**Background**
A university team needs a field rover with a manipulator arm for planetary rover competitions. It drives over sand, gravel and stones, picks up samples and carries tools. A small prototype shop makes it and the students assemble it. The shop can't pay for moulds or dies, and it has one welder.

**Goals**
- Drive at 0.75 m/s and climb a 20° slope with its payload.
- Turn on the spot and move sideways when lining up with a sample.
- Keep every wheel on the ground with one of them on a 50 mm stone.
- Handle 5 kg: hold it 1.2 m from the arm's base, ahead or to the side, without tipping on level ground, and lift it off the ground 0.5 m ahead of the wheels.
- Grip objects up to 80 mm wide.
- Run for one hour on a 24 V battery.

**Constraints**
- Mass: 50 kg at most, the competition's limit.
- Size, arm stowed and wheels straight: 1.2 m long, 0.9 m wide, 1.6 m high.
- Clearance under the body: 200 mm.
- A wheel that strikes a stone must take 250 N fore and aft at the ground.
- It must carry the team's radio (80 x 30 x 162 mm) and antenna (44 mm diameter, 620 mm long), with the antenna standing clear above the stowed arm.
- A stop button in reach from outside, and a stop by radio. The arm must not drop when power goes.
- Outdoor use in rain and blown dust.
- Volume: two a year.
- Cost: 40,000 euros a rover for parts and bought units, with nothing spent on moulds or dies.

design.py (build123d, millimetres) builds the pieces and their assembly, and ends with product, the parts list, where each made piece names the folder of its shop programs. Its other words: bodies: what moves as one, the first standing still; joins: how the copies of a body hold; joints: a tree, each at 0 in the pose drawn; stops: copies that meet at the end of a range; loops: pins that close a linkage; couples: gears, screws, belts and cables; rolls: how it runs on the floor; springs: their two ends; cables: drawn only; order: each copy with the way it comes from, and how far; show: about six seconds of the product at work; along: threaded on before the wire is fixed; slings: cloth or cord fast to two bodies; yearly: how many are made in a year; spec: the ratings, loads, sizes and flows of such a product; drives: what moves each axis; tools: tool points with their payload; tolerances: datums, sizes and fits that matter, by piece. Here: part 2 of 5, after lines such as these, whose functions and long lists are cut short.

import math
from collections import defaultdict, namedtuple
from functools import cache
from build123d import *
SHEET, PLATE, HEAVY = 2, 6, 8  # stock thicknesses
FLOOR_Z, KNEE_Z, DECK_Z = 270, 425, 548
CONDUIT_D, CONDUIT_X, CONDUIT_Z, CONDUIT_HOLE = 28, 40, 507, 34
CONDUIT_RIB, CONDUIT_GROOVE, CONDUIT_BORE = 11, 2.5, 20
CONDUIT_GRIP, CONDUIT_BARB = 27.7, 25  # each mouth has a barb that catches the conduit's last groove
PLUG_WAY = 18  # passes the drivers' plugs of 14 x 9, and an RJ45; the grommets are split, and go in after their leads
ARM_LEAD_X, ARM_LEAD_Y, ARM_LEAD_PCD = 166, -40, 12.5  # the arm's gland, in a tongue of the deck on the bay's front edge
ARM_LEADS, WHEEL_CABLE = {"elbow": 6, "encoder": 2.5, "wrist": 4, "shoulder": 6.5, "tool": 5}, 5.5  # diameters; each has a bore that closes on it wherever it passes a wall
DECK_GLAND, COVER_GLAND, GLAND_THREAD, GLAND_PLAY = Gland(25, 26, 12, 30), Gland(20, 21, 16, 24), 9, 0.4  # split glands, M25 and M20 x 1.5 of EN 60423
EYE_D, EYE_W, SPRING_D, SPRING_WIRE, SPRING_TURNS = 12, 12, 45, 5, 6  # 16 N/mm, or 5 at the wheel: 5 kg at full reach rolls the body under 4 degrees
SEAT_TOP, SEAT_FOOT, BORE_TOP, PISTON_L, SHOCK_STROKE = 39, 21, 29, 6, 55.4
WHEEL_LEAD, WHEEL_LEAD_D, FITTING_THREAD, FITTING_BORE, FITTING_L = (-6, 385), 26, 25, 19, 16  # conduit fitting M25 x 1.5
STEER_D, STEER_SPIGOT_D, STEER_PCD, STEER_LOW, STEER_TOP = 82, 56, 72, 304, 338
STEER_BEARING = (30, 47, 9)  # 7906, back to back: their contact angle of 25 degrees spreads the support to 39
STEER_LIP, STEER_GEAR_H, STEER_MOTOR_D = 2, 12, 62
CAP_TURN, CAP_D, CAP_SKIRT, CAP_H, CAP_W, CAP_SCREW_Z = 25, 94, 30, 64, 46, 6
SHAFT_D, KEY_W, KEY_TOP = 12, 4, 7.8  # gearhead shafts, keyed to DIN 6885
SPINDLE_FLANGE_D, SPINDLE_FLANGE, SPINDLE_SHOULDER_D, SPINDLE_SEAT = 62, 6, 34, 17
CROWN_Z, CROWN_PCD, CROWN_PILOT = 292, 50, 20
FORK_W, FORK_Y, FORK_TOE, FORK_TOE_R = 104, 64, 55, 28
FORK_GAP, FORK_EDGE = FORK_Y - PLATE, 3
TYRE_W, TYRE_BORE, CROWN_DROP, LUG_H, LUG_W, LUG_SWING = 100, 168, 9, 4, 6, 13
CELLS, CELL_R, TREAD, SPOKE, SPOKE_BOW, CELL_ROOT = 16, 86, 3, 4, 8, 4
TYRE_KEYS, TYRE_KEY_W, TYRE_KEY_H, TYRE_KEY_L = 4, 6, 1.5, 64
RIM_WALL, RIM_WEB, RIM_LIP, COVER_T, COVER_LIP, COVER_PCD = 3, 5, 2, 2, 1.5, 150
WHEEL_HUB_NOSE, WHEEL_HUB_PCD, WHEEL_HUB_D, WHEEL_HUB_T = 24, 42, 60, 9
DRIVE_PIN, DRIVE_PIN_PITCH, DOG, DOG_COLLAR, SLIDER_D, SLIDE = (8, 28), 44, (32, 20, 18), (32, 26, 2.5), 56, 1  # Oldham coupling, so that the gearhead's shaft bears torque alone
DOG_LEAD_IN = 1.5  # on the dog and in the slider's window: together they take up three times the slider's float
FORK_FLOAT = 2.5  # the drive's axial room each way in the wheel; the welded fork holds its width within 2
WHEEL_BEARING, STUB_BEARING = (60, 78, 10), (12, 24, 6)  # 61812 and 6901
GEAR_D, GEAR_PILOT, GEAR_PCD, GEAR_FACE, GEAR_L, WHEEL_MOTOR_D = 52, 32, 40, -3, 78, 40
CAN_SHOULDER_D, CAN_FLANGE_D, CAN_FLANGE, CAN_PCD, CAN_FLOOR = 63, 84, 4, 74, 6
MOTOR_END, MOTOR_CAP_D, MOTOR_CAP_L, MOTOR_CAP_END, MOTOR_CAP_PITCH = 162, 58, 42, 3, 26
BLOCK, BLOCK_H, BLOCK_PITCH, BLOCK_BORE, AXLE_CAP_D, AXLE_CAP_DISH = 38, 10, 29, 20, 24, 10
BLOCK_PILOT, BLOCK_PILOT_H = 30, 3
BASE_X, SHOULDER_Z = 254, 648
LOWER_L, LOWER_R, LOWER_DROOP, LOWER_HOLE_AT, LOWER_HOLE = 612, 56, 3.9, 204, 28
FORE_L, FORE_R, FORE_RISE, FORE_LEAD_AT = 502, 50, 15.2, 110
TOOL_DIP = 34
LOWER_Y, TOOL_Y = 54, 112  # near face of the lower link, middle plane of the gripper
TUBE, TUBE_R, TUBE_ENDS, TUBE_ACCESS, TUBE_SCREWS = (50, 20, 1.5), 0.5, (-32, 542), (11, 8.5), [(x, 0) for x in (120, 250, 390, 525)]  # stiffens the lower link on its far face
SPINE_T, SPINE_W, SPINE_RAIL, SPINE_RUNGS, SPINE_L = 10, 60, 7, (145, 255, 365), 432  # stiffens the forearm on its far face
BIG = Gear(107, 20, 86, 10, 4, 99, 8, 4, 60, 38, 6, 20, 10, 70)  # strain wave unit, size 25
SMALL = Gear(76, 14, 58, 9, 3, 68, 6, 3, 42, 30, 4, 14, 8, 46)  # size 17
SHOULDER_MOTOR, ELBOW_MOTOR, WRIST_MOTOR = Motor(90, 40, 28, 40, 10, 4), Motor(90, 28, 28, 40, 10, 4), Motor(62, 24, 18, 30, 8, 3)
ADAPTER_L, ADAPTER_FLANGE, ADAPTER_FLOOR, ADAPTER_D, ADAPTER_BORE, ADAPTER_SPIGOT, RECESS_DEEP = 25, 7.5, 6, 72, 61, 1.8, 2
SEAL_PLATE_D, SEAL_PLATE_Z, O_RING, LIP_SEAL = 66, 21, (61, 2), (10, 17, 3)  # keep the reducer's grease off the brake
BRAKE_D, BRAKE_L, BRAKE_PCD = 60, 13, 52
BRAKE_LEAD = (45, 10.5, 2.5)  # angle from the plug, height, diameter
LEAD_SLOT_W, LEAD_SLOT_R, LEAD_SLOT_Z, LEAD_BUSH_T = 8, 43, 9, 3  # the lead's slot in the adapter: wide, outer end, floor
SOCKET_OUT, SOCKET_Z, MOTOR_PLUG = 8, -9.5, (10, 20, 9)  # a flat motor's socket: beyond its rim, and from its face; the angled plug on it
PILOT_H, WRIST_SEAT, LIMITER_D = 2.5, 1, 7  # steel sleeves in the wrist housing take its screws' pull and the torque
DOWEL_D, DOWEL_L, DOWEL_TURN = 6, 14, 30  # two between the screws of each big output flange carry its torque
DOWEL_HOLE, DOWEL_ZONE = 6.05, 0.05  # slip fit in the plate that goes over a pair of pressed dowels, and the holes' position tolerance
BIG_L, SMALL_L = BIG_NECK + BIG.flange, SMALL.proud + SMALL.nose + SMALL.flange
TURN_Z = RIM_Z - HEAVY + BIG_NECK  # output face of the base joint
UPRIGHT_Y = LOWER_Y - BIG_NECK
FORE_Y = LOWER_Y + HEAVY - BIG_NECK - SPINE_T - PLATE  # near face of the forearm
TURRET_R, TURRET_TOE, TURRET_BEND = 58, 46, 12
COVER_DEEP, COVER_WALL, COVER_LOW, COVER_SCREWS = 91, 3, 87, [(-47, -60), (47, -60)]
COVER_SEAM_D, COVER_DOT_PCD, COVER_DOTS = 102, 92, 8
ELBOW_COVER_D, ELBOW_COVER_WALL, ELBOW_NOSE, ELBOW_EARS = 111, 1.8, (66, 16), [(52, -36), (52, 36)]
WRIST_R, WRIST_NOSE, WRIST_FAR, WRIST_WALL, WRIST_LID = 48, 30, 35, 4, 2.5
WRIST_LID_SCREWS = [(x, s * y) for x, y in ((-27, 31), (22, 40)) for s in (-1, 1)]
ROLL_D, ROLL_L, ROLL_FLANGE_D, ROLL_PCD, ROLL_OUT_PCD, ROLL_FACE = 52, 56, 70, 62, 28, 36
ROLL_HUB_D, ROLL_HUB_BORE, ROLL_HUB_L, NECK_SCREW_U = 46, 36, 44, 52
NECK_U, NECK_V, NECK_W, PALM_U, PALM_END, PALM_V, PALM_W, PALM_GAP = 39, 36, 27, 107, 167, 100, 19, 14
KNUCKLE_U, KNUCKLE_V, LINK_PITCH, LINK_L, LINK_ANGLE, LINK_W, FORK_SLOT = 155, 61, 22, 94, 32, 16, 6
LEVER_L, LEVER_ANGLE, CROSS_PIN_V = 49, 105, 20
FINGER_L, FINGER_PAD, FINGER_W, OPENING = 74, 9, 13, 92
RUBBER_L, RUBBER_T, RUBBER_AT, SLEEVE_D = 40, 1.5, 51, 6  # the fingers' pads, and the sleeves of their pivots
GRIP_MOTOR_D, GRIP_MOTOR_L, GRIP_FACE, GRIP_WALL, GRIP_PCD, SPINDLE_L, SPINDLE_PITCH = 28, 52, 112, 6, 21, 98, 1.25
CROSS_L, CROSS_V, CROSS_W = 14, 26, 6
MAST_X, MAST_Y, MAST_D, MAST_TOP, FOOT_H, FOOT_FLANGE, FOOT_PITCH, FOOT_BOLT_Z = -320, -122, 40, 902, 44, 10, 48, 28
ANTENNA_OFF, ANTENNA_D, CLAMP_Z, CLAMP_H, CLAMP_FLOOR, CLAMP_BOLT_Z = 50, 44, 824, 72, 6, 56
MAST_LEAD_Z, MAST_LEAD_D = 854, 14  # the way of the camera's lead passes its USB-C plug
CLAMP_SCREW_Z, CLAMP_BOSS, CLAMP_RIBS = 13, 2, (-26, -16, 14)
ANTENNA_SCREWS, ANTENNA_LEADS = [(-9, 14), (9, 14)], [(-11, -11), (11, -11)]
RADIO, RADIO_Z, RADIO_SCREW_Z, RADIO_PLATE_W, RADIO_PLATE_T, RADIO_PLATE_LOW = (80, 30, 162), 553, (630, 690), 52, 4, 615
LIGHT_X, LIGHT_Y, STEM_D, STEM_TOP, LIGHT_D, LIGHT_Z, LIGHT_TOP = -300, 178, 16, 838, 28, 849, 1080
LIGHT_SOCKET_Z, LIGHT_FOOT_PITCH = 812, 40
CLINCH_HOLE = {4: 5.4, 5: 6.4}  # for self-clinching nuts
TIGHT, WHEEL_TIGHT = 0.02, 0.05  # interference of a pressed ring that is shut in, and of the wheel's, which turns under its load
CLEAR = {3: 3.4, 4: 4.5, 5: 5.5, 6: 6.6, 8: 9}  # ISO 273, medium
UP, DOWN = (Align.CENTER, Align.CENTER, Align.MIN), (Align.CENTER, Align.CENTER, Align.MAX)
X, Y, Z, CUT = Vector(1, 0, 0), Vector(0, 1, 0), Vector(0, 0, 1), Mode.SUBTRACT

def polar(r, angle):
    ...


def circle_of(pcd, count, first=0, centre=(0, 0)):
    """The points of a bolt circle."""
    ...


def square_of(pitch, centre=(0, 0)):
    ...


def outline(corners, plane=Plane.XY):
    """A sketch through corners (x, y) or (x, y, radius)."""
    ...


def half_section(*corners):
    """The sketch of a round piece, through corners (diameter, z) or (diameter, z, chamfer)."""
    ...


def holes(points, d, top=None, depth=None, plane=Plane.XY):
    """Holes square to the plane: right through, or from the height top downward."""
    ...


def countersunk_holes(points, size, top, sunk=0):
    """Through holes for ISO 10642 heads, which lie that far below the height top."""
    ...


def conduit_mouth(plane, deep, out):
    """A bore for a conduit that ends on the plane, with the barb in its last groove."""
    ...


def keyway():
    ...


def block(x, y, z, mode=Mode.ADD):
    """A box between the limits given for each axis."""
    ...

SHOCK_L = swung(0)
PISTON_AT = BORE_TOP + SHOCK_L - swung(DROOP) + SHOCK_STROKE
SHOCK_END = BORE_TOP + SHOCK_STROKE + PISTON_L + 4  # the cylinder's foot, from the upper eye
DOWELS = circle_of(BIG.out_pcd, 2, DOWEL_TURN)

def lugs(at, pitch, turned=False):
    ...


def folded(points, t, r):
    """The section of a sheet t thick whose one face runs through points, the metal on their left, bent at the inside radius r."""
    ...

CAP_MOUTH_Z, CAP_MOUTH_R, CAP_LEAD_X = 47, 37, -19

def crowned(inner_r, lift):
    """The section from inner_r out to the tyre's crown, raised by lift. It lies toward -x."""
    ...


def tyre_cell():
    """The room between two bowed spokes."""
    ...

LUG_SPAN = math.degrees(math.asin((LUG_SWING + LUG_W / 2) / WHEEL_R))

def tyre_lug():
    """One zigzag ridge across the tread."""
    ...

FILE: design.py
def make_tyre():
    """Airless and printed, with open cells under a crowned tread. It slides onto the rim from inboard, between the lips of rim and hub cover; its four keys drive it."""
    cell, lug, half = tyre_cell(), tyre_lug(), TYRE_W / 2
    with BuildPart() as tyre:
        revolve(crowned(TYRE_BORE / 2 - 1, 0))
        revolve(half_section((0, -half), (TYRE_BORE + 1, -half), (TYRE_BORE, 1 - half), (TYRE_BORE, half - 1), (TYRE_BORE + 1, half), (0, half)), mode=CUT)
        with PolarLocations(0, CELLS, 2 - LUG_SPAN):
            add(lug)
        with PolarLocations(0, CELLS):
            add(cell, mode=CUT)
        with PolarLocations(TYRE_BORE / 2, TYRE_KEYS, 45):
            Box(2 * TYRE_KEY_H, TYRE_KEY_W, TYRE_KEY_L)
    return tyre.part


RIM_BORE, LIP_D, WEB_Z = TYRE_BORE - 2 * RIM_WALL, TYRE_BORE + 2 * RIM_LIP, RIM_WEB - TYRE_W / 2
COVER_Z, DRIVE_PINS = TYRE_W / 2 - COVER_T, lugs((0, 0), DRIVE_PIN_PITCH, True)


def make_rim():
    """A drum with its web and the tyre's lip on the outboard side; the hub's two pins drive it."""
    half, pilot, seat = TYRE_W / 2, WHEEL_HUB_NOSE + 0.2, TYRE_BORE - 0.2
    with BuildPart() as rim:
        revolve(half_section((pilot, -half), (RIM_BORE, -half), (RIM_BORE, -half - RIM_LIP), (LIP_D, -half - RIM_LIP, 1.2), (LIP_D, -half), (seat, -half), (seat, half - 0.3, 0.6),
                             (RIM_BORE, half - 0.3), (RIM_BORE, WEB_Z, 3), (pilot, WEB_Z)))
        with Locations((0, 0, WEB_Z)), PolarLocations(COVER_PCD / 2 + 1, TYRE_KEYS, 45):
            Box(12, 10, COVER_Z - WEB_Z, align=UP)
        with Locations((0, 0, -TYRE_KEY_L / 2 - 0.3)), PolarLocations(TYRE_BORE / 2, TYRE_KEYS, 45):
            Box(2 * TYRE_KEY_H + 0.6, TYRE_KEY_W + 0.4, TYRE_W, align=UP, mode=CUT)
        holes(circle_of(COVER_PCD, TYRE_KEYS, 45), 2.8, COVER_Z, 14)
        holes(circle_of(WHEEL_HUB_PCD, 4, 45), CLEAR[5])
        holes(DRIVE_PINS, DRIVE_PIN[0] + 0.4)
    return rim.part


def make_hub_cover():
    """Closes the rim and seats its inboard bearing; its lip keeps the tyre on."""
    d, seat, low, face = RIM_BORE - 0.2, WHEEL_BEARING[1] - WHEEL_TIGHT, COVER_Z - WHEEL_BEARING[2], TYRE_W / 2
    with BuildPart() as cover:
        revolve(half_section((seat, low, 0.5), (seat + 7, low, 0.5), (seat + 7, COVER_Z), (d, COVER_Z, 0.5), (d, face), (LIP_D, face, 0.3), (LIP_D, face + COVER_LIP, 0.5),
                             (d - 4, face + COVER_LIP, 0.3), (d - 4, face), (seat - 6, face, 0.3), (seat - 6, COVER_Z), (seat, COVER_Z)))
        holes(circle_of(COVER_PCD, TYRE_KEYS, 45), 3.9)
    return cover.part


HUB_NOSE_Z, HUB_FACE, STUB_SEAT = 2 - FORK_GAP, WEB_Z + WHEEL_HUB_T, WEB_Z - 1
DOG_Z = HUB_FACE + FORK_FLOAT
WHEEL_SHOULDER = DOG_Z + DOG[2] + DOG_COLLAR[2]  # of the gearhead's shaft


def make_wheel_hub():
    """Screwed to the rim's web; its two pins reach out into the web and in into the coupling's slider."""
    with BuildPart() as hub:
        revolve(half_section((SHAFT_D, HUB_NOSE_Z, 0.4), (WHEEL_HUB_NOSE, HUB_NOSE_Z, 0.6), (WHEEL_HUB_NOSE, WEB_Z), (WHEEL_HUB_D, WEB_Z, 0.5), (WHEEL_HUB_D, HUB_FACE, 0.5), (17, HUB_FACE, 0.4), (17, STUB_SEAT), (SHAFT_D, STUB_SEAT)))
        holes(circle_of(WHEEL_HUB_PCD, 4, 45), 5)
        holes(DRIVE_PINS, DRIVE_PIN[0] - TIGHT)
    return hub.part


def make_drive_dog():
    """Keyed to the gearhead's shaft; it slides along x in the slider's window, and its collar keeps the slider on the hub's pins."""
    with BuildPart() as dog:
        for z, (length, width, height) in ((0, DOG), (DOG[2], DOG_COLLAR)):
            with BuildSketch(Plane.XY.offset(z)):
                RectangleRounded(length, width, 3)
            extrude(amount=height)
        chamfer(dog.edges().group_by(Axis.Z)[0], DOG_LEAD_IN)
        holes([(0, 0)], SHAFT_D)
        keyway()
    return dog.part


def make_coupling_slider():
    """Slides along y on the hub's pins, and goes in either way up."""
    with BuildPart() as slider:
        with BuildSketch():
            Circle(SLIDER_D / 2)
            RectangleRounded(DOG[0] + 2 * SLIDE, DOG[1] + 0.1, 3.5, mode=CUT)
            with Locations(*lugs((0, 0), SLIDER_D, True)):
                SlotCenterToCenter(SLIDER_D - DRIVE_PIN_PITCH + 2 * SLIDE, DRIVE_PIN[0] + 0.1, rotation=90, mode=CUT)
        extrude(amount=DOG[2])
        chamfer([edge for face in slider.faces().filter_by(Axis.Z) for edge in face.inner_wires()[0].edges()], DOG_LEAD_IN)
    return slider.part


STUB_SHOULDER = BLOCK_PILOT_H - FORK_Y
STUB_ENDS = (STUB_SHOULDER - STUB_BEARING[2] + 0.2, STUB_SEAT - 0.5)


def make_stub_axle():
    """From the hub to the bearing in the axle block, tapped for a screw at each end."""
    spigot, journal, (outer, inner) = SHAFT_D - 0.03, STUB_BEARING[0], STUB_ENDS
    with BuildPart() as stub:
        revolve(half_section((5, outer), (journal, outer, 0.4), (journal, STUB_SHOULDER), (15.5, STUB_SHOULDER, 0.3), (15.5, HUB_NOSE_Z, 0.3), (spigot, HUB_NOSE_Z), (spigot, inner, 0.5), (5, inner)))
    return stub.part


def make_motor_can():
    """The fixed axle, which holds the gearmotor inside the wheel. Its long journal is centred in the inboard bearing before the dog meets the slider."""
    low, journal, top, start = GEAR_FACE - CAN_FLOOR, WHEEL_BEARING[0] - 0.02, FORK_Y + CAN_FLANGE, COVER_Z - DOG[2] - FORK_FLOAT
    pilot, shoulder = CAN_SHOULDER_D - 0.04, COVER_Z + FORK_FLOAT  # the bearing floats
    with BuildPart() as can:
        revolve(half_section((GEAR_PILOT, low, 0.4), (journal - 2, low, 1), (journal - 2, start - 2), (journal, start), (journal, shoulder), (pilot, shoulder, 0.6), (pilot, FORK_Y), (CAN_FLANGE_D, FORK_Y, 0.4),
                             (CAN_FLANGE_D, top, 0.5), (GEAR_D + 1, top, 0.6), (GEAR_D + 1, GEAR_FACE), (GEAR_PILOT, GEAR_FACE, 0.4)))
        holes(circle_of(GEAR_PCD, 4), CLEAR[5] - 0.2)  # the gearhead's own pattern, close round its pilot
        holes(circle_of(CAN_PCD, 4, 45), CLEAR[4])
    return can.part


MOTOR_CAP_SOCKET, MOTOR_MOUTH_R = MOTOR_END - MOTOR_CAP_L / 2 + 1, 24


def make_motor_cap():
    """Covers the encoder; the conduit enters its socket, 45 degrees from x."""
    low, top = MOTOR_END + MOTOR_CAP_END - MOTOR_CAP_L, MOTOR_END + MOTOR_CAP_END
    socket = Plane((0, 0, MOTOR_CAP_SOCKET), z_dir=(1, 1, 0))
    with BuildPart() as cap:
        revolve(half_section((0, low), (MOTOR_CAP_D, low, 1), (MOTOR_CAP_D, top, 2), (0, top)))
        with Locations(socket):
            Cylinder(CONDUIT_D / 2 + 3, MOTOR_CAP_D / 2 + 8, align=UP)
        revolve(half_section((0, low), (WHEEL_MOTOR_D + 0.6, low), (WHEEL_MOTOR_D + 0.6, MOTOR_END), (0, MOTOR_END)), mode=CUT)
        conduit_mouth(socket.offset(MOTOR_MOUTH_R), MOTOR_MOUTH_R, 20)
        holes([polar(WHEEL_MOTOR_D / 2 + 1, angle) for angle in (180, 270)], 4, MOTOR_END, MOTOR_CAP_L)  # drain grooves, of which one lies lowest on either side of the rover
        holes(circle_of(MOTOR_CAP_PITCH, 2), CLEAR[3])
    return cap.part


BLOCK_SEAT = 6


def make_axle_block():
    """Stands on the outer leg at z = 0, located by its pilot, and seats the stub axle's bearing."""
    with BuildPart() as axle_block:
        with BuildSketch():
            RectangleRounded(BLOCK, BLOCK, 3)
        extrude(amount=BLOCK_H)
        Cylinder(BLOCK_PILOT / 2 - 0.02, BLOCK_PILOT_H - 0.2, align=DOWN)
        holes([(0, 0)], BLOCK_BORE)
        holes([(0, 0)], STUB_BEARING[1] - TIGHT, STUB_BEARING[2] - BLOCK_PILOT_H, STUB_BEARING[2])
        holes(square_of(BLOCK_PITCH), CLEAR[3])
        holes(square_of(BLOCK_PITCH), 6, BLOCK_H, BLOCK_H - BLOCK_SEAT)
    return axle_block.part


def make_axle_cap():
    plug = BLOCK_BORE - 0.3
    with BuildPart() as cap:
        revolve(half_section((16.5, -3.5), (plug, -3.5, 0.6), (plug, 0), (AXLE_CAP_D, 0), (AXLE_CAP_D, 6, 1.5), (AXLE_CAP_DISH + 2, 6), (AXLE_CAP_DISH, 5.2), (0, 5.2), (0, 3.5), (16.5, 3.5)))
    return cap.part


# ================================================================ manipulator
def make_turret():
    """The shoulder's bracket: its foot lies on the base joint's output at z = 0."""
    high, back = SHOULDER_Z - TURN_Z, UPRIGHT_Y + HEAVY
    face = Plane((0, UPRIGHT_Y, high), x_dir=X, z_dir=-Y)
    with BuildPart() as turret:
        extrude(outline(folded([(-TURRET_TOE, 0), (back, 0), (back, high + TURRET_R)], HEAVY, TURRET_BEND), Plane.YZ), TURRET_R, both=True)
        extrude(outline([(-TURRET_R, -high), (TURRET_R, -high), (TURRET_R, TURRET_R, TURRET_R - 0.5), (-TURRET_R, TURRET_R, TURRET_R - 0.5)], face), 200, both=True, mode=Mode.INTERSECT)
        fillet(turret.edges().filter_by(Axis.Z).group_by(Axis.Y)[0], 20)
        holes([(0, 0)], BIG.nose_d + 0.3, plane=face)
        holes(circle_of(BIG.pcd, BIG.bolts, 22.5), 4, plane=face)
        holes(COVER_SCREWS, CLEAR[4], plane=face)
        holes(circle_of(BIG.out_pcd, 6), CLEAR[BIG.out_bolt], HEAVY, HEAVY)
        holes(DOWELS, DOWEL_HOLE, HEAVY, HEAVY)
        holes([(0, 0)], BIG.pilot, HEAVY, HEAVY)
    return turret.part


def lead_slot():
    with BuildSketch(Plane.XY.offset(LEAD_SLOT_Z)) as slot:
        with Locations(Rot(0, 0, BRAKE_LEAD[0]) * Pos(ADAPTER_BORE / 2, 0)):
            SlotOverall(2 * LEAD_SLOT_R - ADAPTER_BORE, LEAD_SLOT_W)
    return slot.sketch


def make_motor_adapter():
    """Joins a flat motor, whose face is z = 0, to its reducer. The brake has a dry room in it, under the seal plate,
    and its lead goes down with it in a slot that is open to the mouth."""
    flange, spigot, top = ADAPTER_L - ADAPTER_FLANGE, BIG.recess - 0.04, ADAPTER_L + ADAPTER_SPIGOT
    with BuildPart() as adapter:
        revolve(half_section((ELBOW_MOTOR.pilot, 0, 0.4), (ADAPTER_D, 0, 0.5), (ADAPTER_D, flange), (BIG.flange_d, flange, 0.5), (BIG.flange_d, ADAPTER_L, 0.5), (spigot, ADAPTER_L), (spigot, top, 0.5),
                             (SEAL_PLATE_D, top, 0.6), (SEAL_PLATE_D, SEAL_PLATE_Z), (ADAPTER_BORE, SEAL_PLATE_Z), (ADAPTER_BORE, ADAPTER_FLOOR), (ELBOW_MOTOR.pilot, ADAPTER_FLOOR, 0.3)))
        holes(circle_of(BIG.pcd, BIG.bolts, 22.5), CLEAR[BIG.bolt])
        countersunk_holes(circle_of(ELBOW_MOTOR.pcd, 3, 60), 4, ADAPTER_FLOOR)
        holes(circle_of(BRAKE_PCD, 3), 3)
        extrude(lead_slot(), ADAPTER_L, mode=CUT)
    return adapter.part


def make_lead_bush():
    """Rubber, a little larger than the adapter's slot, which it closes astride the brake's lead."""
    with BuildPart() as bush:
        with BuildSketch():
            Rectangle(LEAD_SLOT_W + 0.4, ADAPTER_L - LEAD_SLOT_Z + 0.3, align=(Align.CENTER, Align.MIN))
            SlotCenterToCenter(2 * (BRAKE_LEAD[1] - LEAD_SLOT_Z), BRAKE_LEAD[2], rotation=90, mode=CUT)
        extrude(amount=LEAD_BUSH_T)
    return bush.part


RECESS_FLOOR = ADAPTER_L + RECESS_DEEP - SEAL_PLATE_Z  # the reducer's, from the adapter's step
SEAL_PLATE_T, O_RING_GAP = RECESS_FLOOR - 0.2, 0.8 * O_RING[1]


def make_seal_plate():
    """Lies on the adapter's step, and squeezes the O-ring by a fifth against the floor of the reducer's recess; its own recess takes the shaft's lip seal."""
    d, land, (shaft, seat, deep) = SEAL_PLATE_D - 0.1, RECESS_FLOOR - O_RING_GAP, LIP_SEAL
    with BuildPart() as plate:
        revolve(half_section((shaft + 1, 0), (d, 0, 0.4), (d, land), (O_RING[0], land), (O_RING[0], SEAL_PLATE_T, 0.3), (seat, SEAL_PLATE_T, 0.4), (seat, SEAL_PLATE_T - deep), (shaft + 1, SEAL_PLATE_T - deep)))
    return plate.part


ELBOW_COVER_DEEP, ELBOW_PLUG_Z = BIG.flange + ADAPTER_L + ELBOW_MOTOR.length + 5, BIG.flange + ADAPTER_L - SOCKET_Z


def elbow_cover_shape(inset):
    reach, half = (size - inset for size in ELBOW_NOSE)
    with BuildSketch() as shape:
        Circle(ELBOW_COVER_D / 2 - inset)
        RectangleRounded(reach, 2 * half, 3.5 - inset, align=(Align.MIN, Align.CENTER))
    return shape.sketch


def make_elbow_cover():
    """Stands on the lower link's far face at z = 0, round the reducer and the motor; its nose clears the plug."""
    with BuildPart() as cover:
        extrude(elbow_cover_shape(0), ELBOW_COVER_DEEP)
        with BuildSketch():
            for x, y in ELBOW_EARS:
                SlotCenterPoint((0.9 * x, 0.9 * y), (x, y), 12)
        extrude(amount=4)
        extrude(elbow_cover_shape(ELBOW_COVER_WALL), ELBOW_COVER_DEEP - ELBOW_COVER_WALL, mode=CUT)
        holes(ELBOW_EARS, CLEAR[4])
        holes([(0, ELBOW_PLUG_Z)], PLUG_WAY, ELBOW_NOSE[0], ELBOW_COVER_WALL, Plane.YZ)
    return cover.part


COVER_SLOT = (30, 8, 28)  # from the face, wide, long


def cover_shape(inset):
    r = TURRET_R - inset
    return [(-r, inset - COVER_LOW, 13 - inset), (r, inset - COVER_LOW, 13 - inset), (r, r, r - 0.5), (-r, r, r - 0.5)]


COVER_LEAD = (-SHOULDER_MOTOR.d / 2 - SOCKET_OUT - MOTOR_PLUG[0] / 2, ELBOW_PLUG_Z)  # the gland, in line with the motor's plug, so that the cable passes 10 under the bell
BELL_GAP, BELL_GUARD, COVER_POST = 2, 2, 14  # a curved wall stands between the bell and that cable


def make_shoulder_cover():
    """Its open back lies on the turret at z = 0; y is up from the shoulder's axis."""
    with BuildPart() as cover:
        extrude(outline(cover_shape(0)), COVER_DEEP)
        fillet(cover.edges().group_by(Axis.Z)[-1], 5)
        extrude(outline(cover_shape(COVER_WALL)), COVER_DEEP - COVER_WALL, mode=CUT)
        with BuildSketch(Plane.XY.offset(COVER_DEEP)):
            Circle(COVER_SEAM_D / 2)
            Circle(COVER_SEAM_D / 2 - 1, mode=CUT)
            with PolarLocations(COVER_SEAM_D / 2, 2, 90):  # two ties across the seam keep the first layers in one piece
                Rectangle(4, 3, mode=CUT)
            with PolarLocations(COVER_DOT_PCD / 2, COVER_DOTS, 22.5):
                Circle(1.5)
        extrude(amount=-0.75, mode=CUT)
        with BuildSketch(Plane.XY.offset(COVER_DEEP - COVER_WALL)):
            Circle(SHOULDER_MOTOR.d / 2 + BELL_GAP + BELL_GUARD)
            Circle(SHOULDER_MOTOR.d / 2 + BELL_GAP, mode=CUT)
            with Locations((-MOTOR_PLUG[1] / 2 - 3, 0)):
                Rectangle(TURRET_R, TURRET_R, align=Align.MAX, mode=Mode.INTERSECT)
        extrude(amount=2 - SHOULDER_MOTOR.length)
        for x, y in COVER_SCREWS:
            inner, wall = x - math.copysign(6, x), math.copysign(TURRET_R - 1, x)
            extrude(outline([(wall, 0), (inner, 0), (inner, COVER_POST), (wall, COVER_POST + 20)], Plane.XZ.offset(-y)), 6, both=True)
        holes(COVER_SCREWS, 5, 10, 10)
        block((-32, 32), (-COVER_LOW, 8 - COVER_LOW), (0, 64), CUT)
        extrude(outline([(-COVER_LOW - 1, -1), (15 - COVER_LOW, -1), (-COVER_LOW - 1, 15)], Plane.YZ), TURRET_R, both=True, mode=CUT)
        with BuildSketch(Plane.YZ.offset(TURRET_R)):
            with Locations((0, COVER_DEEP - COVER_SLOT[0])):
                SlotOverall(COVER_SLOT[2], COVER_SLOT[1])
        extrude(amount=-2 * COVER_WALL, mode=CUT)
        holes([COVER_LEAD], COVER_GLAND.thread + GLAND_PLAY, COVER_WALL - TURRET_R, COVER_WALL, Plane.YZ)
    return cover.part


TIES, TIE_Y, TIE_PITCH = (186, 282, 346), -40, 16  # each cable tie goes through two holes


def make_lower_link():
    """From the shoulder at the origin to the elbow; the near face is z = 0."""
    with BuildPart() as link:
        with BuildSketch():
            with Locations((LOWER_L / 2, 0)):
                SlotCenterToCenter(LOWER_L, 2 * LOWER_R)
        extrude(amount=HEAVY)
        holes([(0, 0)], BIG.pilot, PILOT_H + 0.5, PILOT_H + 0.5)
        holes(circle_of(BIG.out_pcd, 6), CLEAR[BIG.out_bolt])
        holes(DOWELS, DOWEL_HOLE)
        holes([(LOWER_L, 0)], BIG.nose_d + 0.1)
        holes(circle_of(BIG.pcd, BIG.bolts, 22.5, (LOWER_L, 0)), BIG.bolt)
        holes([(LOWER_HOLE_AT, 0)], LOWER_HOLE)
        holes(TUBE_SCREWS + [(LOWER_L - x, y) for x, y in ELBOW_EARS], 4)
        holes([p for x in TIES for p in lugs((x, TIE_Y), TIE_PITCH, True)], 5)
    return link.part


def make_link_tube():
    """Bonded and screwed to the lower link, and clamped with it on the shoulder's flange; the two are ten times as stiff sideways as the plate. It runs along z."""
    (wide, high, wall), (start, end) = TUBE, TUBE_ENDS
    flange, side = circle_of(BIG.out_pcd, 6, 90), Plane((0, 0, 0), x_dir=-X, z_dir=Y)
    screws = [(y, x) for x, y in TUBE_SCREWS]
    with BuildPart() as tube:
        with BuildSketch(Plane.XY.offset(start)):
            RectangleRounded(wide, high, TUBE_R)
            Rectangle(wide - 2 * wall, high - 2 * wall, mode=CUT)
        extrude(amount=end - start)
        for points, screw, access in zip((flange, screws), (CLEAR[BIG.out_bolt], CLEAR[4]), TUBE_ACCESS):
            holes(points, screw, plane=side)
            holes(points, access, high / 2, wall, side)
    return tube.part


WRIST_TAB = 110  # where the wrist motor's plug points, from the forearm's line
FORE_LEAD = (FORE_L - FORE_LEAD_AT, 8, PLUG_WAY)


def make_forearm():
    """From the elbow at the origin to the wrist; the near face is z = PLATE."""
    wrist = (FORE_L, 0)
    with BuildPart() as forearm:
        with BuildSketch():
            with Locations((FORE_L / 2, 0)):
                SlotCenterToCenter(FORE_L, 2 * FORE_R)
        extrude(amount=PLATE)
        holes(circle_of(BIG.out_pcd, 6), CLEAR[BIG.out_bolt])
        holes(DOWELS, DOWEL_HOLE)
        holes([wrist], SMALL.flange_d + 0.1, WRIST_SEAT, WRIST_SEAT)
        holes([wrist], WRIST_MOTOR.pilot)
        holes(circle_of(SMALL.pcd, SMALL.bolts, 0, wrist), SMALL.bolt)
        holes(circle_of(WRIST_MOTOR.pcd, 3, WRIST_TAB + 60, wrist), CLEAR[4])
        holes([FORE_LEAD[:2]], FORE_LEAD[2])
    return forearm.part


def make_forearm_spine():
    """A ladder between the elbow's flange, at z = 0, and the forearm, to which it is bonded; the two are nearly six times as stiff sideways as the plate."""
    half, rungs = SPINE_W / 2, (SPINE_W / 2 + 2, *SPINE_RUNGS, SPINE_L - SPINE_RAIL / 2)
    with BuildPart() as spine:
        extrude(outline([(-half, -half, half - 0.5), (SPINE_L, -half, 8), (SPINE_L, half, 8), (-half, half, half - 0.5)]), SPINE_T)
        for start, end in zip(rungs, rungs[1:]):
            with BuildSketch(), Locations(((start + end) / 2, 0)):
                RectangleRounded(end - start - SPINE_RAIL, SPINE_W - 2 * SPINE_RAIL, 5)
            extrude(amount=SPINE_T, mode=CUT)
        holes([(0, 0)], BIG.pilot)
        holes(circle_of(BIG.out_pcd, 6), CLEAR[BIG.out_bolt])
        holes(DOWELS, DOWEL_HOLE)
    return spine.part


WRIST_FLOOR = FORE_Y + PLATE - WRIST_SEAT + SMALL_L - TOOL_Y  # the pitch reducer's output face, from the gripper's plane
WRIST_HOOD = FORE_Y + PLATE + 2 - TOOL_Y
WRIST_LEAD, WRIST_SLOT = (155, 12, 16), (8, 26, 16, 3)  # angle from the tool, height, diameter; the slot's place and size


def wrist_shape(inset, nose):
    r = WRIST_R - inset
    return [(nose, -r, 3), (nose, r, 3), (-r, r, r - 0.5), (-r, -r, r - 0.5)]


def make_wrist_housing():
    """x is the tool's axis and z the pitch axis; v, the fingers' way, is -y."""
    front = Plane.YZ.offset(WRIST_NOSE)
    with BuildPart() as housing:
        extrude(outline(wrist_shape(0, WRIST_NOSE), Plane.XY.offset(WRIST_FLOOR)), WRIST_FAR - WRIST_FLOOR)
        extrude(outline(wrist_shape(0, WRIST_NOSE + 14), Plane.XY.offset(WRIST_HOOD)), WRIST_FLOOR - WRIST_HOOD + 2)
        holes([(0, 0)], SMALL.flange_d + 4, WRIST_FLOOR, WRIST_FLOOR - WRIST_HOOD)
        with Locations(Pos(0, 0, WRIST_HOOD) * Rot(0, 0, -TOOL_DIP - LOWER_DROOP) * Pos(0, 24, 0)):  # clears the lower link when stowed
            Box(200, 100, LOWER_Y + HEAVY + 3 - TOOL_Y - WRIST_HOOD, align=(Align.CENTER, Align.MIN, Align.MIN), mode=CUT)
        extrude(outline(wrist_shape(WRIST_WALL, WRIST_NOSE - HEAVY), Plane.XY.offset(WRIST_FLOOR + HEAVY)), WRIST_FAR - WRIST_FLOOR, mode=CUT)
        with Locations(*[(x, y, WRIST_FLOOR + HEAVY) for x, y in WRIST_LID_SCREWS]):
            Cylinder(5, WRIST_FAR - WRIST_FLOOR - HEAVY, align=UP)
        holes(WRIST_LID_SCREWS, 2.3, WRIST_FAR, 11)
        holes([(0, 0)], SMALL.pilot + 0.3)
        holes(circle_of(SMALL.out_pcd, 6), LIMITER_D - 0.1)
        holes([(0, 0)], ROLL_D + 0.5, depth=HEAVY, plane=front)
        holes(circle_of(ROLL_PCD, 4, 45), 4, depth=HEAVY, plane=front)
        with BuildSketch(Plane.XZ.offset(WRIST_R)), Locations(WRIST_SLOT[:2]):
            SlotOverall(*WRIST_SLOT[2:])
        extrude(amount=-WRIST_WALL / 2, mode=CUT)
        holes([(0, 0)], WRIST_LEAD[2], WRIST_R + 1, 2 * WRIST_WALL, Plane((0, 0, WRIST_LEAD[1]), z_dir=(*polar(1, WRIST_LEAD[0]), 0)))
    return housing.part


def make_wrist_lid():
    with BuildPart() as lid:
        extrude(outline(wrist_shape(0, WRIST_NOSE)), WRIST_LID)
        chamfer(lid.edges().group_by(Axis.Z)[-1], 1)
        holes(WRIST_LID_SCREWS, 3.3)
    return lid.part


ROLL_HUB_SEAT = 6


def make_roll_hub():
    """A cup on the roll drive's output at z = 0. The gripper's neck slips over nearly its whole length, and the grip motor lies in it."""
    with BuildPart() as hub:
        revolve(half_section((16, 0, 0.4), (ROLL_HUB_D, 0, 0.4), (ROLL_HUB_D, ROLL_HUB_L, 0.8), (ROLL_HUB_BORE, ROLL_HUB_L, 0.4), (ROLL_HUB_BORE, ROLL_HUB_SEAT), (16, ROLL_HUB_SEAT, 0.4)))
        holes(circle_of(ROLL_OUT_PCD, 4, 45), CLEAR[4])
        holes([(0, NECK_SCREW_U - ROLL_FACE)], 4, plane=Plane.XZ)
    return hub.part

KNUCKLES = [(KNUCKLE_U, s * (KNUCKLE_V + k * LINK_PITCH)) for s in (1, -1) for k in (0, 1)]
PIVOT_HOLE, SLEEVE_HOLE = 4.3, SLEEVE_D + 0.3


def make_palm():
    """Neck and cheeks of the gripper; x is u and y is v."""
    side = [(PALM_U, PALM_V - 15, 5), (PALM_U + 18, PALM_V + 2, 8), (PALM_END, PALM_V - 2, 10), (PALM_END, KNUCKLE_V - 16, 8), (PALM_END - 14, KNUCKLE_V - 30, 8)]
    rear = Plane.YZ.offset(NECK_U)
    with BuildPart() as palm:
        extrude(outline(side + [(u, -v, r) for u, v, r in side[::-1]]), PALM_W, both=True)
        with BuildSketch(rear):
            RectangleRounded(2 * NECK_V, 2 * NECK_W, 14)
        extrude(amount=GRIP_FACE + GRIP_WALL - NECK_U)
        block((GRIP_FACE + GRIP_WALL, PALM_END + 1), (-PALM_V - 5, PALM_V + 5), (-PALM_GAP, PALM_GAP), CUT)
        holes([(0, 0)], ROLL_HUB_D + 0.2, ROLL_FACE + ROLL_HUB_L - NECK_U, ROLL_HUB_L, rear)
        holes([(0, 0)], ROLL_HUB_D - 5, GRIP_FACE - NECK_U, GRIP_FACE, rear)
        holes([(0, 0)], 12.4, plane=rear)
        holes(circle_of(GRIP_PCD, 2), CLEAR[3], plane=rear)
        holes([(NECK_SCREW_U, 0)], CLEAR[4], plane=Plane.XZ)
        holes(KNUCKLES, PIVOT_HOLE)
    return palm.part


LINK_HALF, TONGUE_W = PALM_GAP - 0.3, FORK_SLOT - 0.3


def finger_link(lever):
    """From its knuckle at the origin to the finger, whose tongue it forks round. The inner one has a slotted lever for the crosshead."""
    turn = LINK_ANGLE - LEVER_ANGLE
    with BuildPart() as link:
        with BuildSketch():
            with Locations((LINK_L / 2, 0)):
                SlotCenterToCenter(LINK_L, LINK_W)
            if lever:
                with Locations(Rot(0, 0, turn)):
                    with Locations((LEVER_L / 2, 0)):
                        Rectangle(LEVER_L, LINK_W - 2)
                    with Locations((LEVER_L, 0)):
                        SlotCenterToCenter(18, PIVOT_HOLE, mode=CUT)
        extrude(amount=LINK_HALF, both=True)
        block((LINK_L - 26, LINK_L + LINK_W), (-LINK_W, LINK_W), (-FORK_SLOT, FORK_SLOT), CUT)
        if lever:
            with Locations(Rot(0, 0, turn) * Pos(LEVER_L, 0)):
                Box(42, LINK_W, 2 * CROSS_W + 0.6, mode=CUT)
        holes([(0, 0)], SLEEVE_HOLE)
        holes([(LINK_L, 0)], PIVOT_HOLE)
    return link.part


def make_inner_link():
    return finger_link(lever=True)


def make_outer_link():
    return finger_link(lever=False)


def make_finger():
    """An open web; the inner pivot is the origin, and the pad faces -y."""
    root, pad = LINK_W / 2 + 2, -FINGER_PAD
    with BuildPart() as finger:
        extrude(outline([(root, pad), (FINGER_L, pad, 2), (FINGER_L, 3, 4), (25, 41, 8), (root, 38)]), FINGER_W, both=True)
        for window in ([(root + 5, 13, 1.5), (36, 24, 1.5), (23, 34, 2), (root + 5, 33, 1.5)], [(root + 5, pad + 5, 1.5), (36, pad + 5, 1.5), (root + 5, 7, 1.5)], [(23, 10, 1), (49, pad + 5, 1.5), (67, pad + 5, 1.5), (67, 0, 1.5), (41, 20, 1.5)]):
            extrude(outline(window), FINGER_W, both=True, mode=CUT)
        extrude(outline([(-8, -8, 7.5), (root, pad), (root, 38), (-8, LINK_PITCH + 9, 7.5)]), TONGUE_W, both=True)
        holes([(0, 0), (0, LINK_PITCH)], SLEEVE_HOLE)
    return finger.part


def make_finger_pad():
    """100 N on two such pads hold three times the payload."""
    with BuildPart() as pad:
        with BuildSketch():
            RectangleRounded(RUBBER_L, 2 * FINGER_W - 2, 3)
        extrude(amount=RUBBER_T)
    return pad.part


def make_crosshead():
    """The nut on the gripper's spindle, which runs along z."""
    with BuildPart() as crosshead:
        with BuildSketch():
            RectangleRounded(2 * CROSS_V, 2 * CROSS_W, 1)
        extrude(amount=CROSS_L / 2, both=True)
        holes([(0, 0)], 8)
        holes([(-CROSS_PIN_V, 0), (CROSS_PIN_V, 0)], 4, plane=Plane.XZ)
    return crosshead.part


# ================================================================ masts
MAST_L, MAST_WALL = MAST_TOP - DECK_Z - FOOT_FLANGE, 2
MAST_BOLTS = (FOOT_BOLT_Z - FOOT_FLANGE, CLAMP_Z + CLAMP_BOLT_Z - DECK_Z - FOOT_FLANGE)
FOOT_D = MAST_D + 14


def make_mast():
    with BuildPart() as mast:
        Cylinder(MAST_D / 2, MAST_L, align=UP)
        holes([(0, 0)], MAST_D - 2 * MAST_WALL)
        holes([(0, z) for z in MAST_BOLTS], 5.2, plane=Plane.YZ)
        holes([(0, MAST_LEAD_Z - DECK_Z - FOOT_FLANGE)], MAST_LEAD_D, MAST_D, MAST_D, Plane.YZ)
    return mast.part


def make_mast_foot():
    with BuildPart() as foot:
        with BuildSketch():
            RectangleRounded(FOOT_PITCH + 14, FOOT_PITCH + 14, 7)
        extrude(amount=FOOT_FLANGE)
        revolve(half_section((0, 0), (FOOT_D, 0), (FOOT_D, FOOT_H, 1.5), (0, FOOT_H)))
        holes([(0, 0)], MAST_D + 0.4, FOOT_H, FOOT_H - FOOT_FLANGE)
        holes([(0, 0)], MAST_LEAD_D)
        holes(square_of(FOOT_PITCH), CLEAR[5])
        holes([(0, FOOT_BOLT_Z)], CLEAR[5], plane=Plane.YZ)
        for s in (-1, 1):
            holes([(0, FOOT_BOLT_Z)], 11, s * (FOOT_D / 2 + 1) + 2, 4, Plane.YZ)
    return foot.part


CLAMP_X = ANTENNA_D / 2 + 7


def make_antenna_clamp():
    """Sits on the mast, which is its origin, and holds the antenna beside it."""
    antenna = (0, -ANTENNA_OFF)
    with BuildPart() as clamp:
        extrude(outline([(-CLAMP_X, -ANTENNA_OFF - CLAMP_X, CLAMP_X - 0.5), (CLAMP_X, -ANTENNA_OFF - CLAMP_X, CLAMP_X - 0.5), (CLAMP_X, MAST_D / 2 + 6, 12), (-CLAMP_X, MAST_D / 2 + 6, 12)]), CLAMP_H)
        chamfer(clamp.edges().group_by(Axis.Z)[-1], 2)
        with Locations(*[(s * CLAMP_X, y, 0) for s in (-1, 1) for y in CLAMP_RIBS]):
            Box(4, 3, CLAMP_H - 2, align=UP)
        with Locations(Plane.YZ.offset(-CLAMP_X - CLAMP_BOSS) * Pos(-ANTENNA_OFF, CLAMP_SCREW_Z)):
            Cylinder(5.5, 2 * CLAMP_BOSS, align=UP)
        holes([(-ANTENNA_OFF, CLAMP_SCREW_Z)], 5, 0, CLAMP_X + CLAMP_BOSS, Plane.YZ)
        holes([(0, 0)], MAST_D + 0.4)
        holes([antenna], ANTENNA_D + 0.4, CLAMP_H, CLAMP_H - CLAMP_FLOOR)
        holes([(x, y - ANTENNA_OFF) for x, y in ANTENNA_SCREWS], CLEAR[4])
        holes([(x, y - ANTENNA_OFF) for x, y in ANTENNA_LEADS], 9)
        holes([(0, CLAMP_BOLT_Z)], CLEAR[5], plane=Plane.YZ)
        holes([(0, MAST_LEAD_Z - CLAMP_Z)], MAST_LEAD_D, CLAMP_X, CLAMP_X, Plane.YZ)
    return clamp.part


def make_radio_plate():
    """Hangs under the antenna, whose axis is the origin."""
    with BuildPart() as plate:
        extrude(outline(folded([(ANTENNA_D / 2, 0), (0, 0), (0, RADIO_PLATE_LOW - CLAMP_Z)], RADIO_PLATE_T, RADIO_PLATE_T), Plane.YZ), RADIO_PLATE_W / 2, both=True)
        holes(ANTENNA_SCREWS, CLEAR[4])
        holes([(0, z - CLAMP_Z) for z in RADIO_SCREW_Z], CLEAR[4], plane=Plane.XZ)
    return plate.part


LIGHT_FOOT_H, LIGHT_FOOT_FLANGE, LIGHT_WALL, LIGHT_CORE = 34, 5, 2, 12


def make_light_foot():
    """Its spigot lines the hole in the deck."""
    with BuildPart() as foot:
        with BuildSketch():
            SlotOverall(LIGHT_FOOT_PITCH + 14, STEM_D + 12)
        extrude(amount=LIGHT_FOOT_FLANGE)
        revolve(half_section((0, -4), (MAST_LEAD_D - 0.4, -4, 0.6), (MAST_LEAD_D - 0.4, 0), (STEM_D + 10, 0), (STEM_D + 10, LIGHT_FOOT_H, 1.5), (0, LIGHT_FOOT_H)))
        holes([(0, 0)], STEM_D + 0.3, LIGHT_FOOT_H, LIGHT_FOOT_H - LIGHT_FOOT_FLANGE)
        holes([(0, 0)], 7)
        holes(lugs((0, 0), LIGHT_FOOT_PITCH), CLEAR[4])
    return foot.part


STEM_L, STEM_WALL = STEM_TOP - DECK_Z - LIGHT_FOOT_FLANGE, 1.5


def make_light_stem():
    with BuildPart() as stem:
        Cylinder(STEM_D / 2, STEM_L, align=UP)
        holes([(0, 0)], STEM_D - 2 * STEM_WALL)
    return stem.part


def make_light_socket():
    """Joins the stem to the clear tube, which stands on it at z = 0."""
    low, stem, plug = LIGHT_SOCKET_Z - LIGHT_Z, STEM_TOP - LIGHT_Z, LIGHT_D - 2 * LIGHT_WALL - 0.3
    with BuildPart() as socket:
        revolve(half_section((STEM_D + 0.3, low), (LIGHT_D - 4, low, 1), (LIGHT_D - 4, -6), (LIGHT_D, -3), (LIGHT_D, 0), (plug, 0), (plug, 8, 0.8), (LIGHT_CORE + 0.3, 8), (LIGHT_CORE + 0.3, 0), (8, 0), (8, stem + 4), (STEM_D - 3, stem), (STEM_D + 0.3, stem)))
    return socket.part


def make_light_tube():
    with BuildPart() as tube:
        Cylinder(LIGHT_D / 2, LIGHT_TOP - LIGHT_Z, align=UP)
        holes([(0, 0)], LIGHT_D - 2 * LIGHT_WALL)
    return tube.part


def make_light_cap():
    """Its floor lies on the tube's end at z = 0."""
    with BuildPart() as cap:
        revolve(half_section((LIGHT_D + 0.3, -10), (LIGHT_D + 4, -10), (LIGHT_D + 4, 7, 1), (0, 7), (0, 4), (LIGHT_CORE + 0.4, 4), (LIGHT_CORE + 0.4, 0), (LIGHT_D + 0.3, 0)))
    return cap.part


# ================================================================ standard parts
SOCKET = {3: 2.5, 4: 3, 5: 4, 6: 5, 8: 6}


def hexagon(across_flats, z, height, mode=Mode.ADD):
    with BuildSketch(Plane.XY.offset(z)) as section:
        RegularPolygon(across_flats / 2, 6, major_radius=False)
    extrude(section.sketch, height, mode=mode)


def make_screw(standard, d, length):
    """ISO 4762, ISO 7380, ISO 10642, ISO 4026 or a tapping screw; the origin lies under the head (countersunk or headless: on top)."""
    tip = [(0, -length), (d, -length, min(0.12 * d, 0.6))]
    if standard == "ISO4762":
        head = {3: 5.5, 4: 7, 5: 8.5, 6: 10, 8: 13}[d]
        corners, top, key = [*tip, (d, 0), (head, 0), (head, d, 0.1 * d), (0, d)], d, SOCKET[d]
    elif standard == "ISO7380":
        head, top, key = {3: 5.7, 4: 7.6, 5: 9.5, 6: 10.5, 8: 14}[d], 0.55 * d, SOCKET[d] - 0.2 * d
        corners = [*tip, (d, 0), (head, 0), (head, 0.15 * top), (0.86 * head, 0.6 * top), (0.56 * head, top), (0, top)]
    elif standard == "ISO10642":
        corners, top, key = [*tip, (d, -0.62 * d), (2.24 * d, 0), (0, 0)], 0, SOCKET[d] - 0.2 * d
    elif standard == "ISO4026":
        corners, top, key = [*tip, (d, 0), (0, 0)], 0, d / 2
    else:
        top, key = 0.83 * d, 0.6 * d
        corners = [(0, -length), (0.2 * d, -length), (d, 0.8 * d - length), (d, 0), (1.89 * d, 0), (1.89 * d, 0.55 * top), (1.24 * d, top), (0, top)]
    with BuildPart() as screw:
        revolve(half_section(*corners))
        hexagon(key, top, -0.4 * d, CUT)
    return screw.part


def make_lock_nut(d):
    """ISO 10511."""
    flats, high, top = {4: (7, 3.2, 5), 5: (8, 4.7, 6.2), 8: (13, 6.8, 9.2)}[d]
    with BuildPart() as nut:
        hexagon(flats, 0, high)
        revolve(half_section((0, high), (0.94 * flats, high), (0.8 * flats, top), (0, top)))
        holes([(0, 0)], d)
    return nut.part


def make_ring(bore, d, low, high):
    """A washer, spacer, insert or standoff."""
    with BuildPart() as ring:
        revolve(half_section((bore, low), (d, low), (d, high), (bore, high)))
    return ring.part


def make_clinch_nut(d):
    body = {4: 7.9, 5: 8.7}[d]
    with BuildPart() as nut:
        revolve(half_section((d, -0.9), (CLINCH_HOLE[d], -0.9), (CLINCH_HOLE[d], 0), (body, 0), (body, 2), (d, 2)))
    return nut.part


def make_dowel(d, length):
    with BuildPart() as dowel:
        revolve(half_section((0, 0), (d, 0, 0.1 * d), (d, length, 0.1 * d), (0, length)))
    return dowel.part


def make_crosshead_pin():
    """ISO 8742: its grooves swell the middle third."""
    with BuildPart() as pin:
        revolve(half_section((0, -13), (4, -13, 0.4), (4, -5), (4.08, -4), (4.08, 4), (4, 5), (4, 13, 0.4), (0, 13)))
    return pin.part


def make_slot_nut():
    """For slot 6; the rail's face is z = 0."""
    side = [(3.2, -5), (5, -3.2), (5, -1.8), (2.9, -1.8), (2.9, -0.3)]
    with BuildPart() as nut:
        extrude(outline(side + [(-y, z) for y, z in side[::-1]], Plane.YZ), 6, both=True)
        holes([(0, 0)], 5)
    return nut.part


def make_inner_ring(bore, d, width):
    land = bore + 0.32 * (d - bore)
    with BuildPart() as ring:
        revolve(half_section((bore, 0, 0.3), (land, 0), (land, width), (bore, width, 0.3)))
    return ring.part


def make_outer_ring(bore, d, width):
    """With its seals, which lie below the faces."""
    inner, land = bore + 0.32 * (d - bore) + 0.6, d - 0.3 * (d - bore)
    with BuildPart() as ring:
        revolve(half_section((inner, 0.3), (land, 0.3), (land, 0), (d, 0, 0.3), (d, width, 0.3), (land, width), (land, width - 0.3), (inner, width - 0.3)))
    return ring.part


def make_v_ring():
    """V-35A, stretched over the spindle's shoulder; the housing presses its lip from 7.5 down to 6."""
    gap, bore = STEER_LOW - CROWN_Z - SPINDLE_FLANGE, SPINDLE_SHOULDER_D - 1.2
    with BuildPart() as seal:
        revolve(half_section((bore, 0), (42, 0), (42, 2.5), (38, 3.6), (44, gap - 0.8), (44, gap), (42, gap), (bore, 4.3)))
    return seal.part


def make_o_ring():
    with BuildPart() as ring:
        Torus(sum(O_RING) / 2, O_RING[1] / 2)
    return ring.part


def make_lip_seal():
    """Its lip looks toward +z, and presses on the shaft."""
    shaft, d, wide = LIP_SEAL
    with BuildPart() as seal:
        revolve(half_section((shaft + 1, 0), (d + 0.1, 0, 0.3), (d + 0.1, wide), (d - 2, wide), (d - 2, 1), (shaft + 2, 1), (shaft + 1.4, wide), (shaft - 0.3, wide - 0.5)))
    return seal.part


def make_deck_spacer():
    """Its stud goes into a slot nut, so that it stands fast while the deck is laid on."""
    with BuildPart() as spacer:
        hexagon(10, 0, HEAVY)
        Cylinder(2.5, 5.5, align=DOWN)
        holes([(0, 0)], 5, HEAVY, HEAVY - 1)
    return spacer.part


def make_grommet(hole, bore, wall=SHEET, rim=3):
    """In a wall whose outer face is z = 0."""
    d = hole + 2 * rim
    with BuildPart() as grommet:
        revolve(half_section((bore, -wall - 1.5), (hole + 1.5, -wall - 1.5, 0.6), (hole + 1.5, -wall), (hole, -wall), (hole, 0), (d, 0), (d, rim + 1, 1.5), (bore, rim + 1)))
        if bore == CONDUIT_BARB:
            conduit_mouth(Plane.XY.offset(-CONDUIT_RIB / 2), 1, 12)
    return grommet.part


def make_cable_bush(hole, bore, length, oversize=0.2):
    """Lines the hole for a single lead. Where it seals, its oversize squeezes its wall by an eighth."""
    d = hole + oversize
    with BuildPart() as bush:
        revolve(half_section((bore, -length), (d, -length, oversize / 2 + 0.3), (d, 0), (d + 1.2, 0), (d + 1.2, 1.5), (bore, 1.5)))
    return bush.part


DECK_BORES = dict(zip(ARM_LEADS, circle_of(ARM_LEAD_PCD, len(ARM_LEADS), 90)))


def make_gland(g, bores):
    """Its sealing shoulder is z = 0. The cap squeezes a slit rubber insert, which seals and grips each cable in a bore of its own."""
    with BuildPart() as gland:
        revolve(half_section((0, -GLAND_THREAD), (g.thread, -GLAND_THREAD, 0.8), (g.thread, 0), (g.thread + 6, 0), (g.thread + 6, 2, 0.5), (g.flats - 1, 2), (g.flats - 1, g.height, 2), (0, g.height)))
        hexagon(g.flats, 3, g.height - 6)
        for name, at in bores.items():
            holes([at], ARM_LEADS[name])
    return gland.part


FITTING_FLOOR = 3.2


def make_conduit_fitting():
    """Its shoulder is z = 0, and its long thread lines the hole in the swing arm."""
    with BuildPart() as fitting:
        revolve(half_section((FITTING_BORE, -PLATE - HEAVY), (FITTING_THREAD, -PLATE - HEAVY, 0.8), (FITTING_THREAD, 0), (36, 0, 1), (36, FITTING_L, 1), (FITTING_BORE, FITTING_L)))
        conduit_mouth(Plane.XY.offset(FITTING_FLOOR), 0.2, FITTING_L)
    return fitting.part


def make_cable_tie():
    """Through two holes of the lower link, whose near face is z = 0, and round the cables behind it."""
    half, top = TIE_PITCH / 2 - 1.7, HEAVY + 10
    with BuildPart() as tie:
        extrude(outline([(-half - 1, -1, 1), (half + 1, -1, 1), (half + 1, top + 1, 4), (-half - 1, top + 1, 4)], Plane.YZ), 1.8, both=True)
        extrude(outline([(-half, 0), (half, 0), (half, top, 3), (-half, top, 3)], Plane.YZ), 1.8, both=True, mode=CUT)
        block((-3, 3), (-2.5, 2.5), (top, top + 4))
    return tie.part


CLIP_EYE = (-4, PLATE + 6.5)


def make_edge_clip():
    """Grips the forearm, whose edge is y = 0; its eye holds the leads on the near face."""
    with BuildPart() as clip:
        with BuildSketch(Plane.YZ):
            with Locations((CLIP_EYE[0], PLATE / 2)):
                RectangleRounded(11, PLATE + 3, 0.6)
            with Locations(CLIP_EYE):
                Circle(6.2)
                Circle(4.8, mode=CUT)
        extrude(amount=5, both=True)
        block((-6, 6), (-12, 0), (0, PLATE), CUT)
    return clip.part


def make_panel_nut(d, flats):
    with BuildPart() as nut:
        hexagon(flats, 0, 5)
        holes([(0, 0)], d)
    return nut.part


# ================================================================ bought units
def keyed_shaft(low, high):
    """The gearheads' shaft, with its key and an M5 hole in its end."""
    revolve(half_section((5, low), (SHAFT_D - 0.02, low, 0.5), (SHAFT_D - 0.02, high), (0, high), (0, low + 13), (5, low + 13)))
    block((4, KEY_TOP - 0.3), (0.02 - KEY_W / 2, KEY_W / 2 - 0.02), (low + 1, high - 2))


STEER_SHAFT_END = -24
WHEEL_SHAFT_END, WHEEL_BRAKE_Z = DOG_Z + 0.5, (MOTOR_END - 30, MOTOR_END - 9)


def make_wheel_gearmotor():
    """Gearhead, motor and, behind the brake, the encoder."""
    gear_end, pilot, (low, high) = GEAR_FACE + GEAR_L, GEAR_PILOT - 0.03, WHEEL_BRAKE_Z
    with BuildPart() as case:
        revolve(half_section((15.4, GEAR_FACE - 4), (pilot, GEAR_FACE - 4, 0.4), (pilot, GEAR_FACE), (GEAR_D, GEAR_FACE, 0.5), (GEAR_D, gear_end, 2), (WHEEL_MOTOR_D, gear_end), (WHEEL_MOTOR_D, low), (10, low),
                             (10, high), (WHEEL_MOTOR_D, high), (WHEEL_MOTOR_D, MOTOR_END, 0.5), (0, MOTOR_END), (0, GEAR_FACE + 14), (15.4, GEAR_FACE + 14)))
        holes(circle_of(GEAR_PCD, 4), 5, GEAR_FACE + 10, 10)
        holes(circle_of(MOTOR_CAP_PITCH, 2), 3, MOTOR_END, 7)
    return case.part


def make_wheel_brake():
    """On the motor's rear shaft, with the drive's socket. It closes without power, and holds 26 N m at the wheel."""
    low, high = WHEEL_BRAKE_Z
    with BuildPart() as brake:
        revolve(half_section((0, low), (28, low), (28, high), (0, high)))
        with Locations(Rot(0, 0, 45)):
            block((0, 18), (-7, 7), (MOTOR_CAP_SOCKET - 7, MOTOR_CAP_SOCKET + 7))
        holes([(0, 0)], 10)
    return brake.part


def make_wheel_shaft():
    with BuildPart() as shaft:
        keyed_shaft(WHEEL_SHAFT_END, WHEEL_SHOULDER)
        revolve(half_section((0, WHEEL_SHOULDER), (15, WHEEL_SHOULDER), (15, GEAR_FACE + 13.8), (0, GEAR_FACE + 13.8)))
    return shaft.part


STEER_PLUG_X = -20


def make_steering_actuator():
    """Stands on the steering housing at z = 0: gearing, flat motor, encoder and driver."""
    spigot, motor_top = STEER_BEARING[1] - 0.04, CAP_SKIRT - 2
    with BuildPart() as case:
        revolve(half_section((42, -STEER_LIP), (spigot, -STEER_LIP, 0.4), (spigot, 0), (STEER_D, 0, 0.5), (STEER_D, STEER_GEAR_H, 0.5), (STEER_MOTOR_D, STEER_GEAR_H), (STEER_MOTOR_D, motor_top, 2), (36, motor_top), (36, CAP_MOUTH_Z + 8, 1),
                             (0, CAP_MOUTH_Z + 8), (0, 10), (34.4, 10), (34.4, 0), (42, 0)))
        block((STEER_PLUG_X, 0), (-6, 6), (CAP_MOUTH_Z - 6, CAP_MOUTH_Z + 6))
        holes(circle_of(STEER_PCD, 4, 45), CLEAR[4])
        for top in (STEER_D / 2, 7 - STEER_D / 2):
            holes([(0, CAP_SCREW_Z)], 3, top, 7, Plane.XZ)
    return case.part


def make_steering_output():
    with BuildPart() as shaft:
        keyed_shaft(STEER_SHAFT_END, -STEER_LIP)
        revolve(half_section((0, -STEER_LIP), (34, -STEER_LIP), (34, 9.8), (0, 9.8)))
    return shaft.part


def shock_eye(z, toward):
    with Locations((0, 0, z)):
        Cylinder(EYE_D / 2 + 2.5, EYE_W, rotation=(90, 0, 0))
    revolve(half_section((0, z), (10, z), (10, z + toward * 21), (0, z + toward * 21)))
    holes([(0, z)], EYE_D, plane=Plane.XZ)


def make_shock_head():
    """The upper eye is the origin, and the shock hangs along -z."""
    with BuildPart() as head:
        revolve(half_section((0, -20), (10, -20), (SPRING_D + 1, 3 - SEAT_TOP), (SPRING_D + 1, -SEAT_TOP), (0, -SEAT_TOP)))
        shock_eye(0, -1)
        holes([(0, 0)], 20.1, -BORE_TOP, SEAT_TOP)
    return head.part


def make_shock_cylinder():
    """Its foot meets the packer at full bump, and the piston meets the gland at full droop; the rubber that cushions it there isn't drawn."""
    bottom = SHOCK_END - 4
    with BuildPart() as cylinder:
        revolve(half_section((20.1, -SEAT_TOP), (26, -SEAT_TOP), (26, -bottom - 4, 1.5), (8.1, -bottom - 4), (8.1, -bottom), (20.1, -bottom)))
    return cylinder.part


def make_shock_rod():
    """Piston, rod, lower spring seat and lower eye."""
    seat = SEAT_FOOT - SHOCK_L
    with BuildPart() as rod:
        revolve(half_section((0, -PISTON_AT), (20, -PISTON_AT), (20, -PISTON_AT - PISTON_L), (8, -PISTON_AT - PISTON_L), (8, seat), (27, seat), (27, seat + 6), (34, seat + 6), (34, seat), (SPRING_D + 1, seat), (SPRING_D + 1, seat - 5), (24, seat - 9), (0, seat - 9)))
        shock_eye(-SHOCK_L, 1)
    return rod.part


def make_shock_spring():
    length = SHOCK_L - SEAT_TOP - SEAT_FOOT
    with BuildPart() as spring:
        with BuildLine() as coil:
            helix = Helix(length / SPRING_TURNS, length, (SPRING_D - SPRING_WIRE) / 2)
        with BuildSketch(Plane(helix @ 0, z_dir=helix % 0)):
            Circle(SPRING_WIRE / 2)
        sweep(path=coil.line, is_frenet=True)
        Box(2 * SPRING_D, 2 * SPRING_D, length, align=UP, mode=Mode.INTERSECT)
    return spring.part


def make_reducer(g):
    """Circular spline and the outer race of the cross-roller bearing; the output face is z = 0."""
    neck, end = g.proud + g.nose, g.proud + g.nose + g.flange
    with BuildPart() as housing:
        revolve(half_section((g.out_d + 0.4, -g.proud), (g.nose_d, -g.proud, 0.5), (g.nose_d, -neck), (g.flange_d, -neck, 0.5), (g.flange_d, -end, 0.5), (g.recess, -end), (g.recess, RECESS_DEEP - end), (g.out_d + 0.4, RECESS_DEEP - end)))
        holes(circle_of(g.pcd, g.bolts, 22.5 * (g is BIG)), CLEAR[g.bolt])
    return housing.part


def make_flexspline(g):
    """With the output flange, which is the bearing's inner race."""
    neck, end, pilot = g.proud + g.nose, g.proud + g.nose + g.flange, g.pilot - 0.04
    with BuildPart() as output:
        revolve(half_section((0, PILOT_H), (pilot, PILOT_H, 0.5), (pilot, 0), (g.out_d, 0, 0.5), (g.out_d, 3 - end), (g.out_d - 2.4, 3 - end), (g.out_d - 2.4, -neck), (0, -neck)))
        holes(circle_of(g.out_pcd, 6), g.out_bolt, depth=10)
        if g is BIG:
            holes(DOWELS, DOWEL_D - TIGHT, depth=10)
    return output.part


def generator_seat(g):
    """How far from the motor's face a reducer's wave generator begins and ends."""
    start = (ADAPTER_L if g is BIG else PLATE - WRIST_SEAT) + 3
    return start, start + g.flange / 2
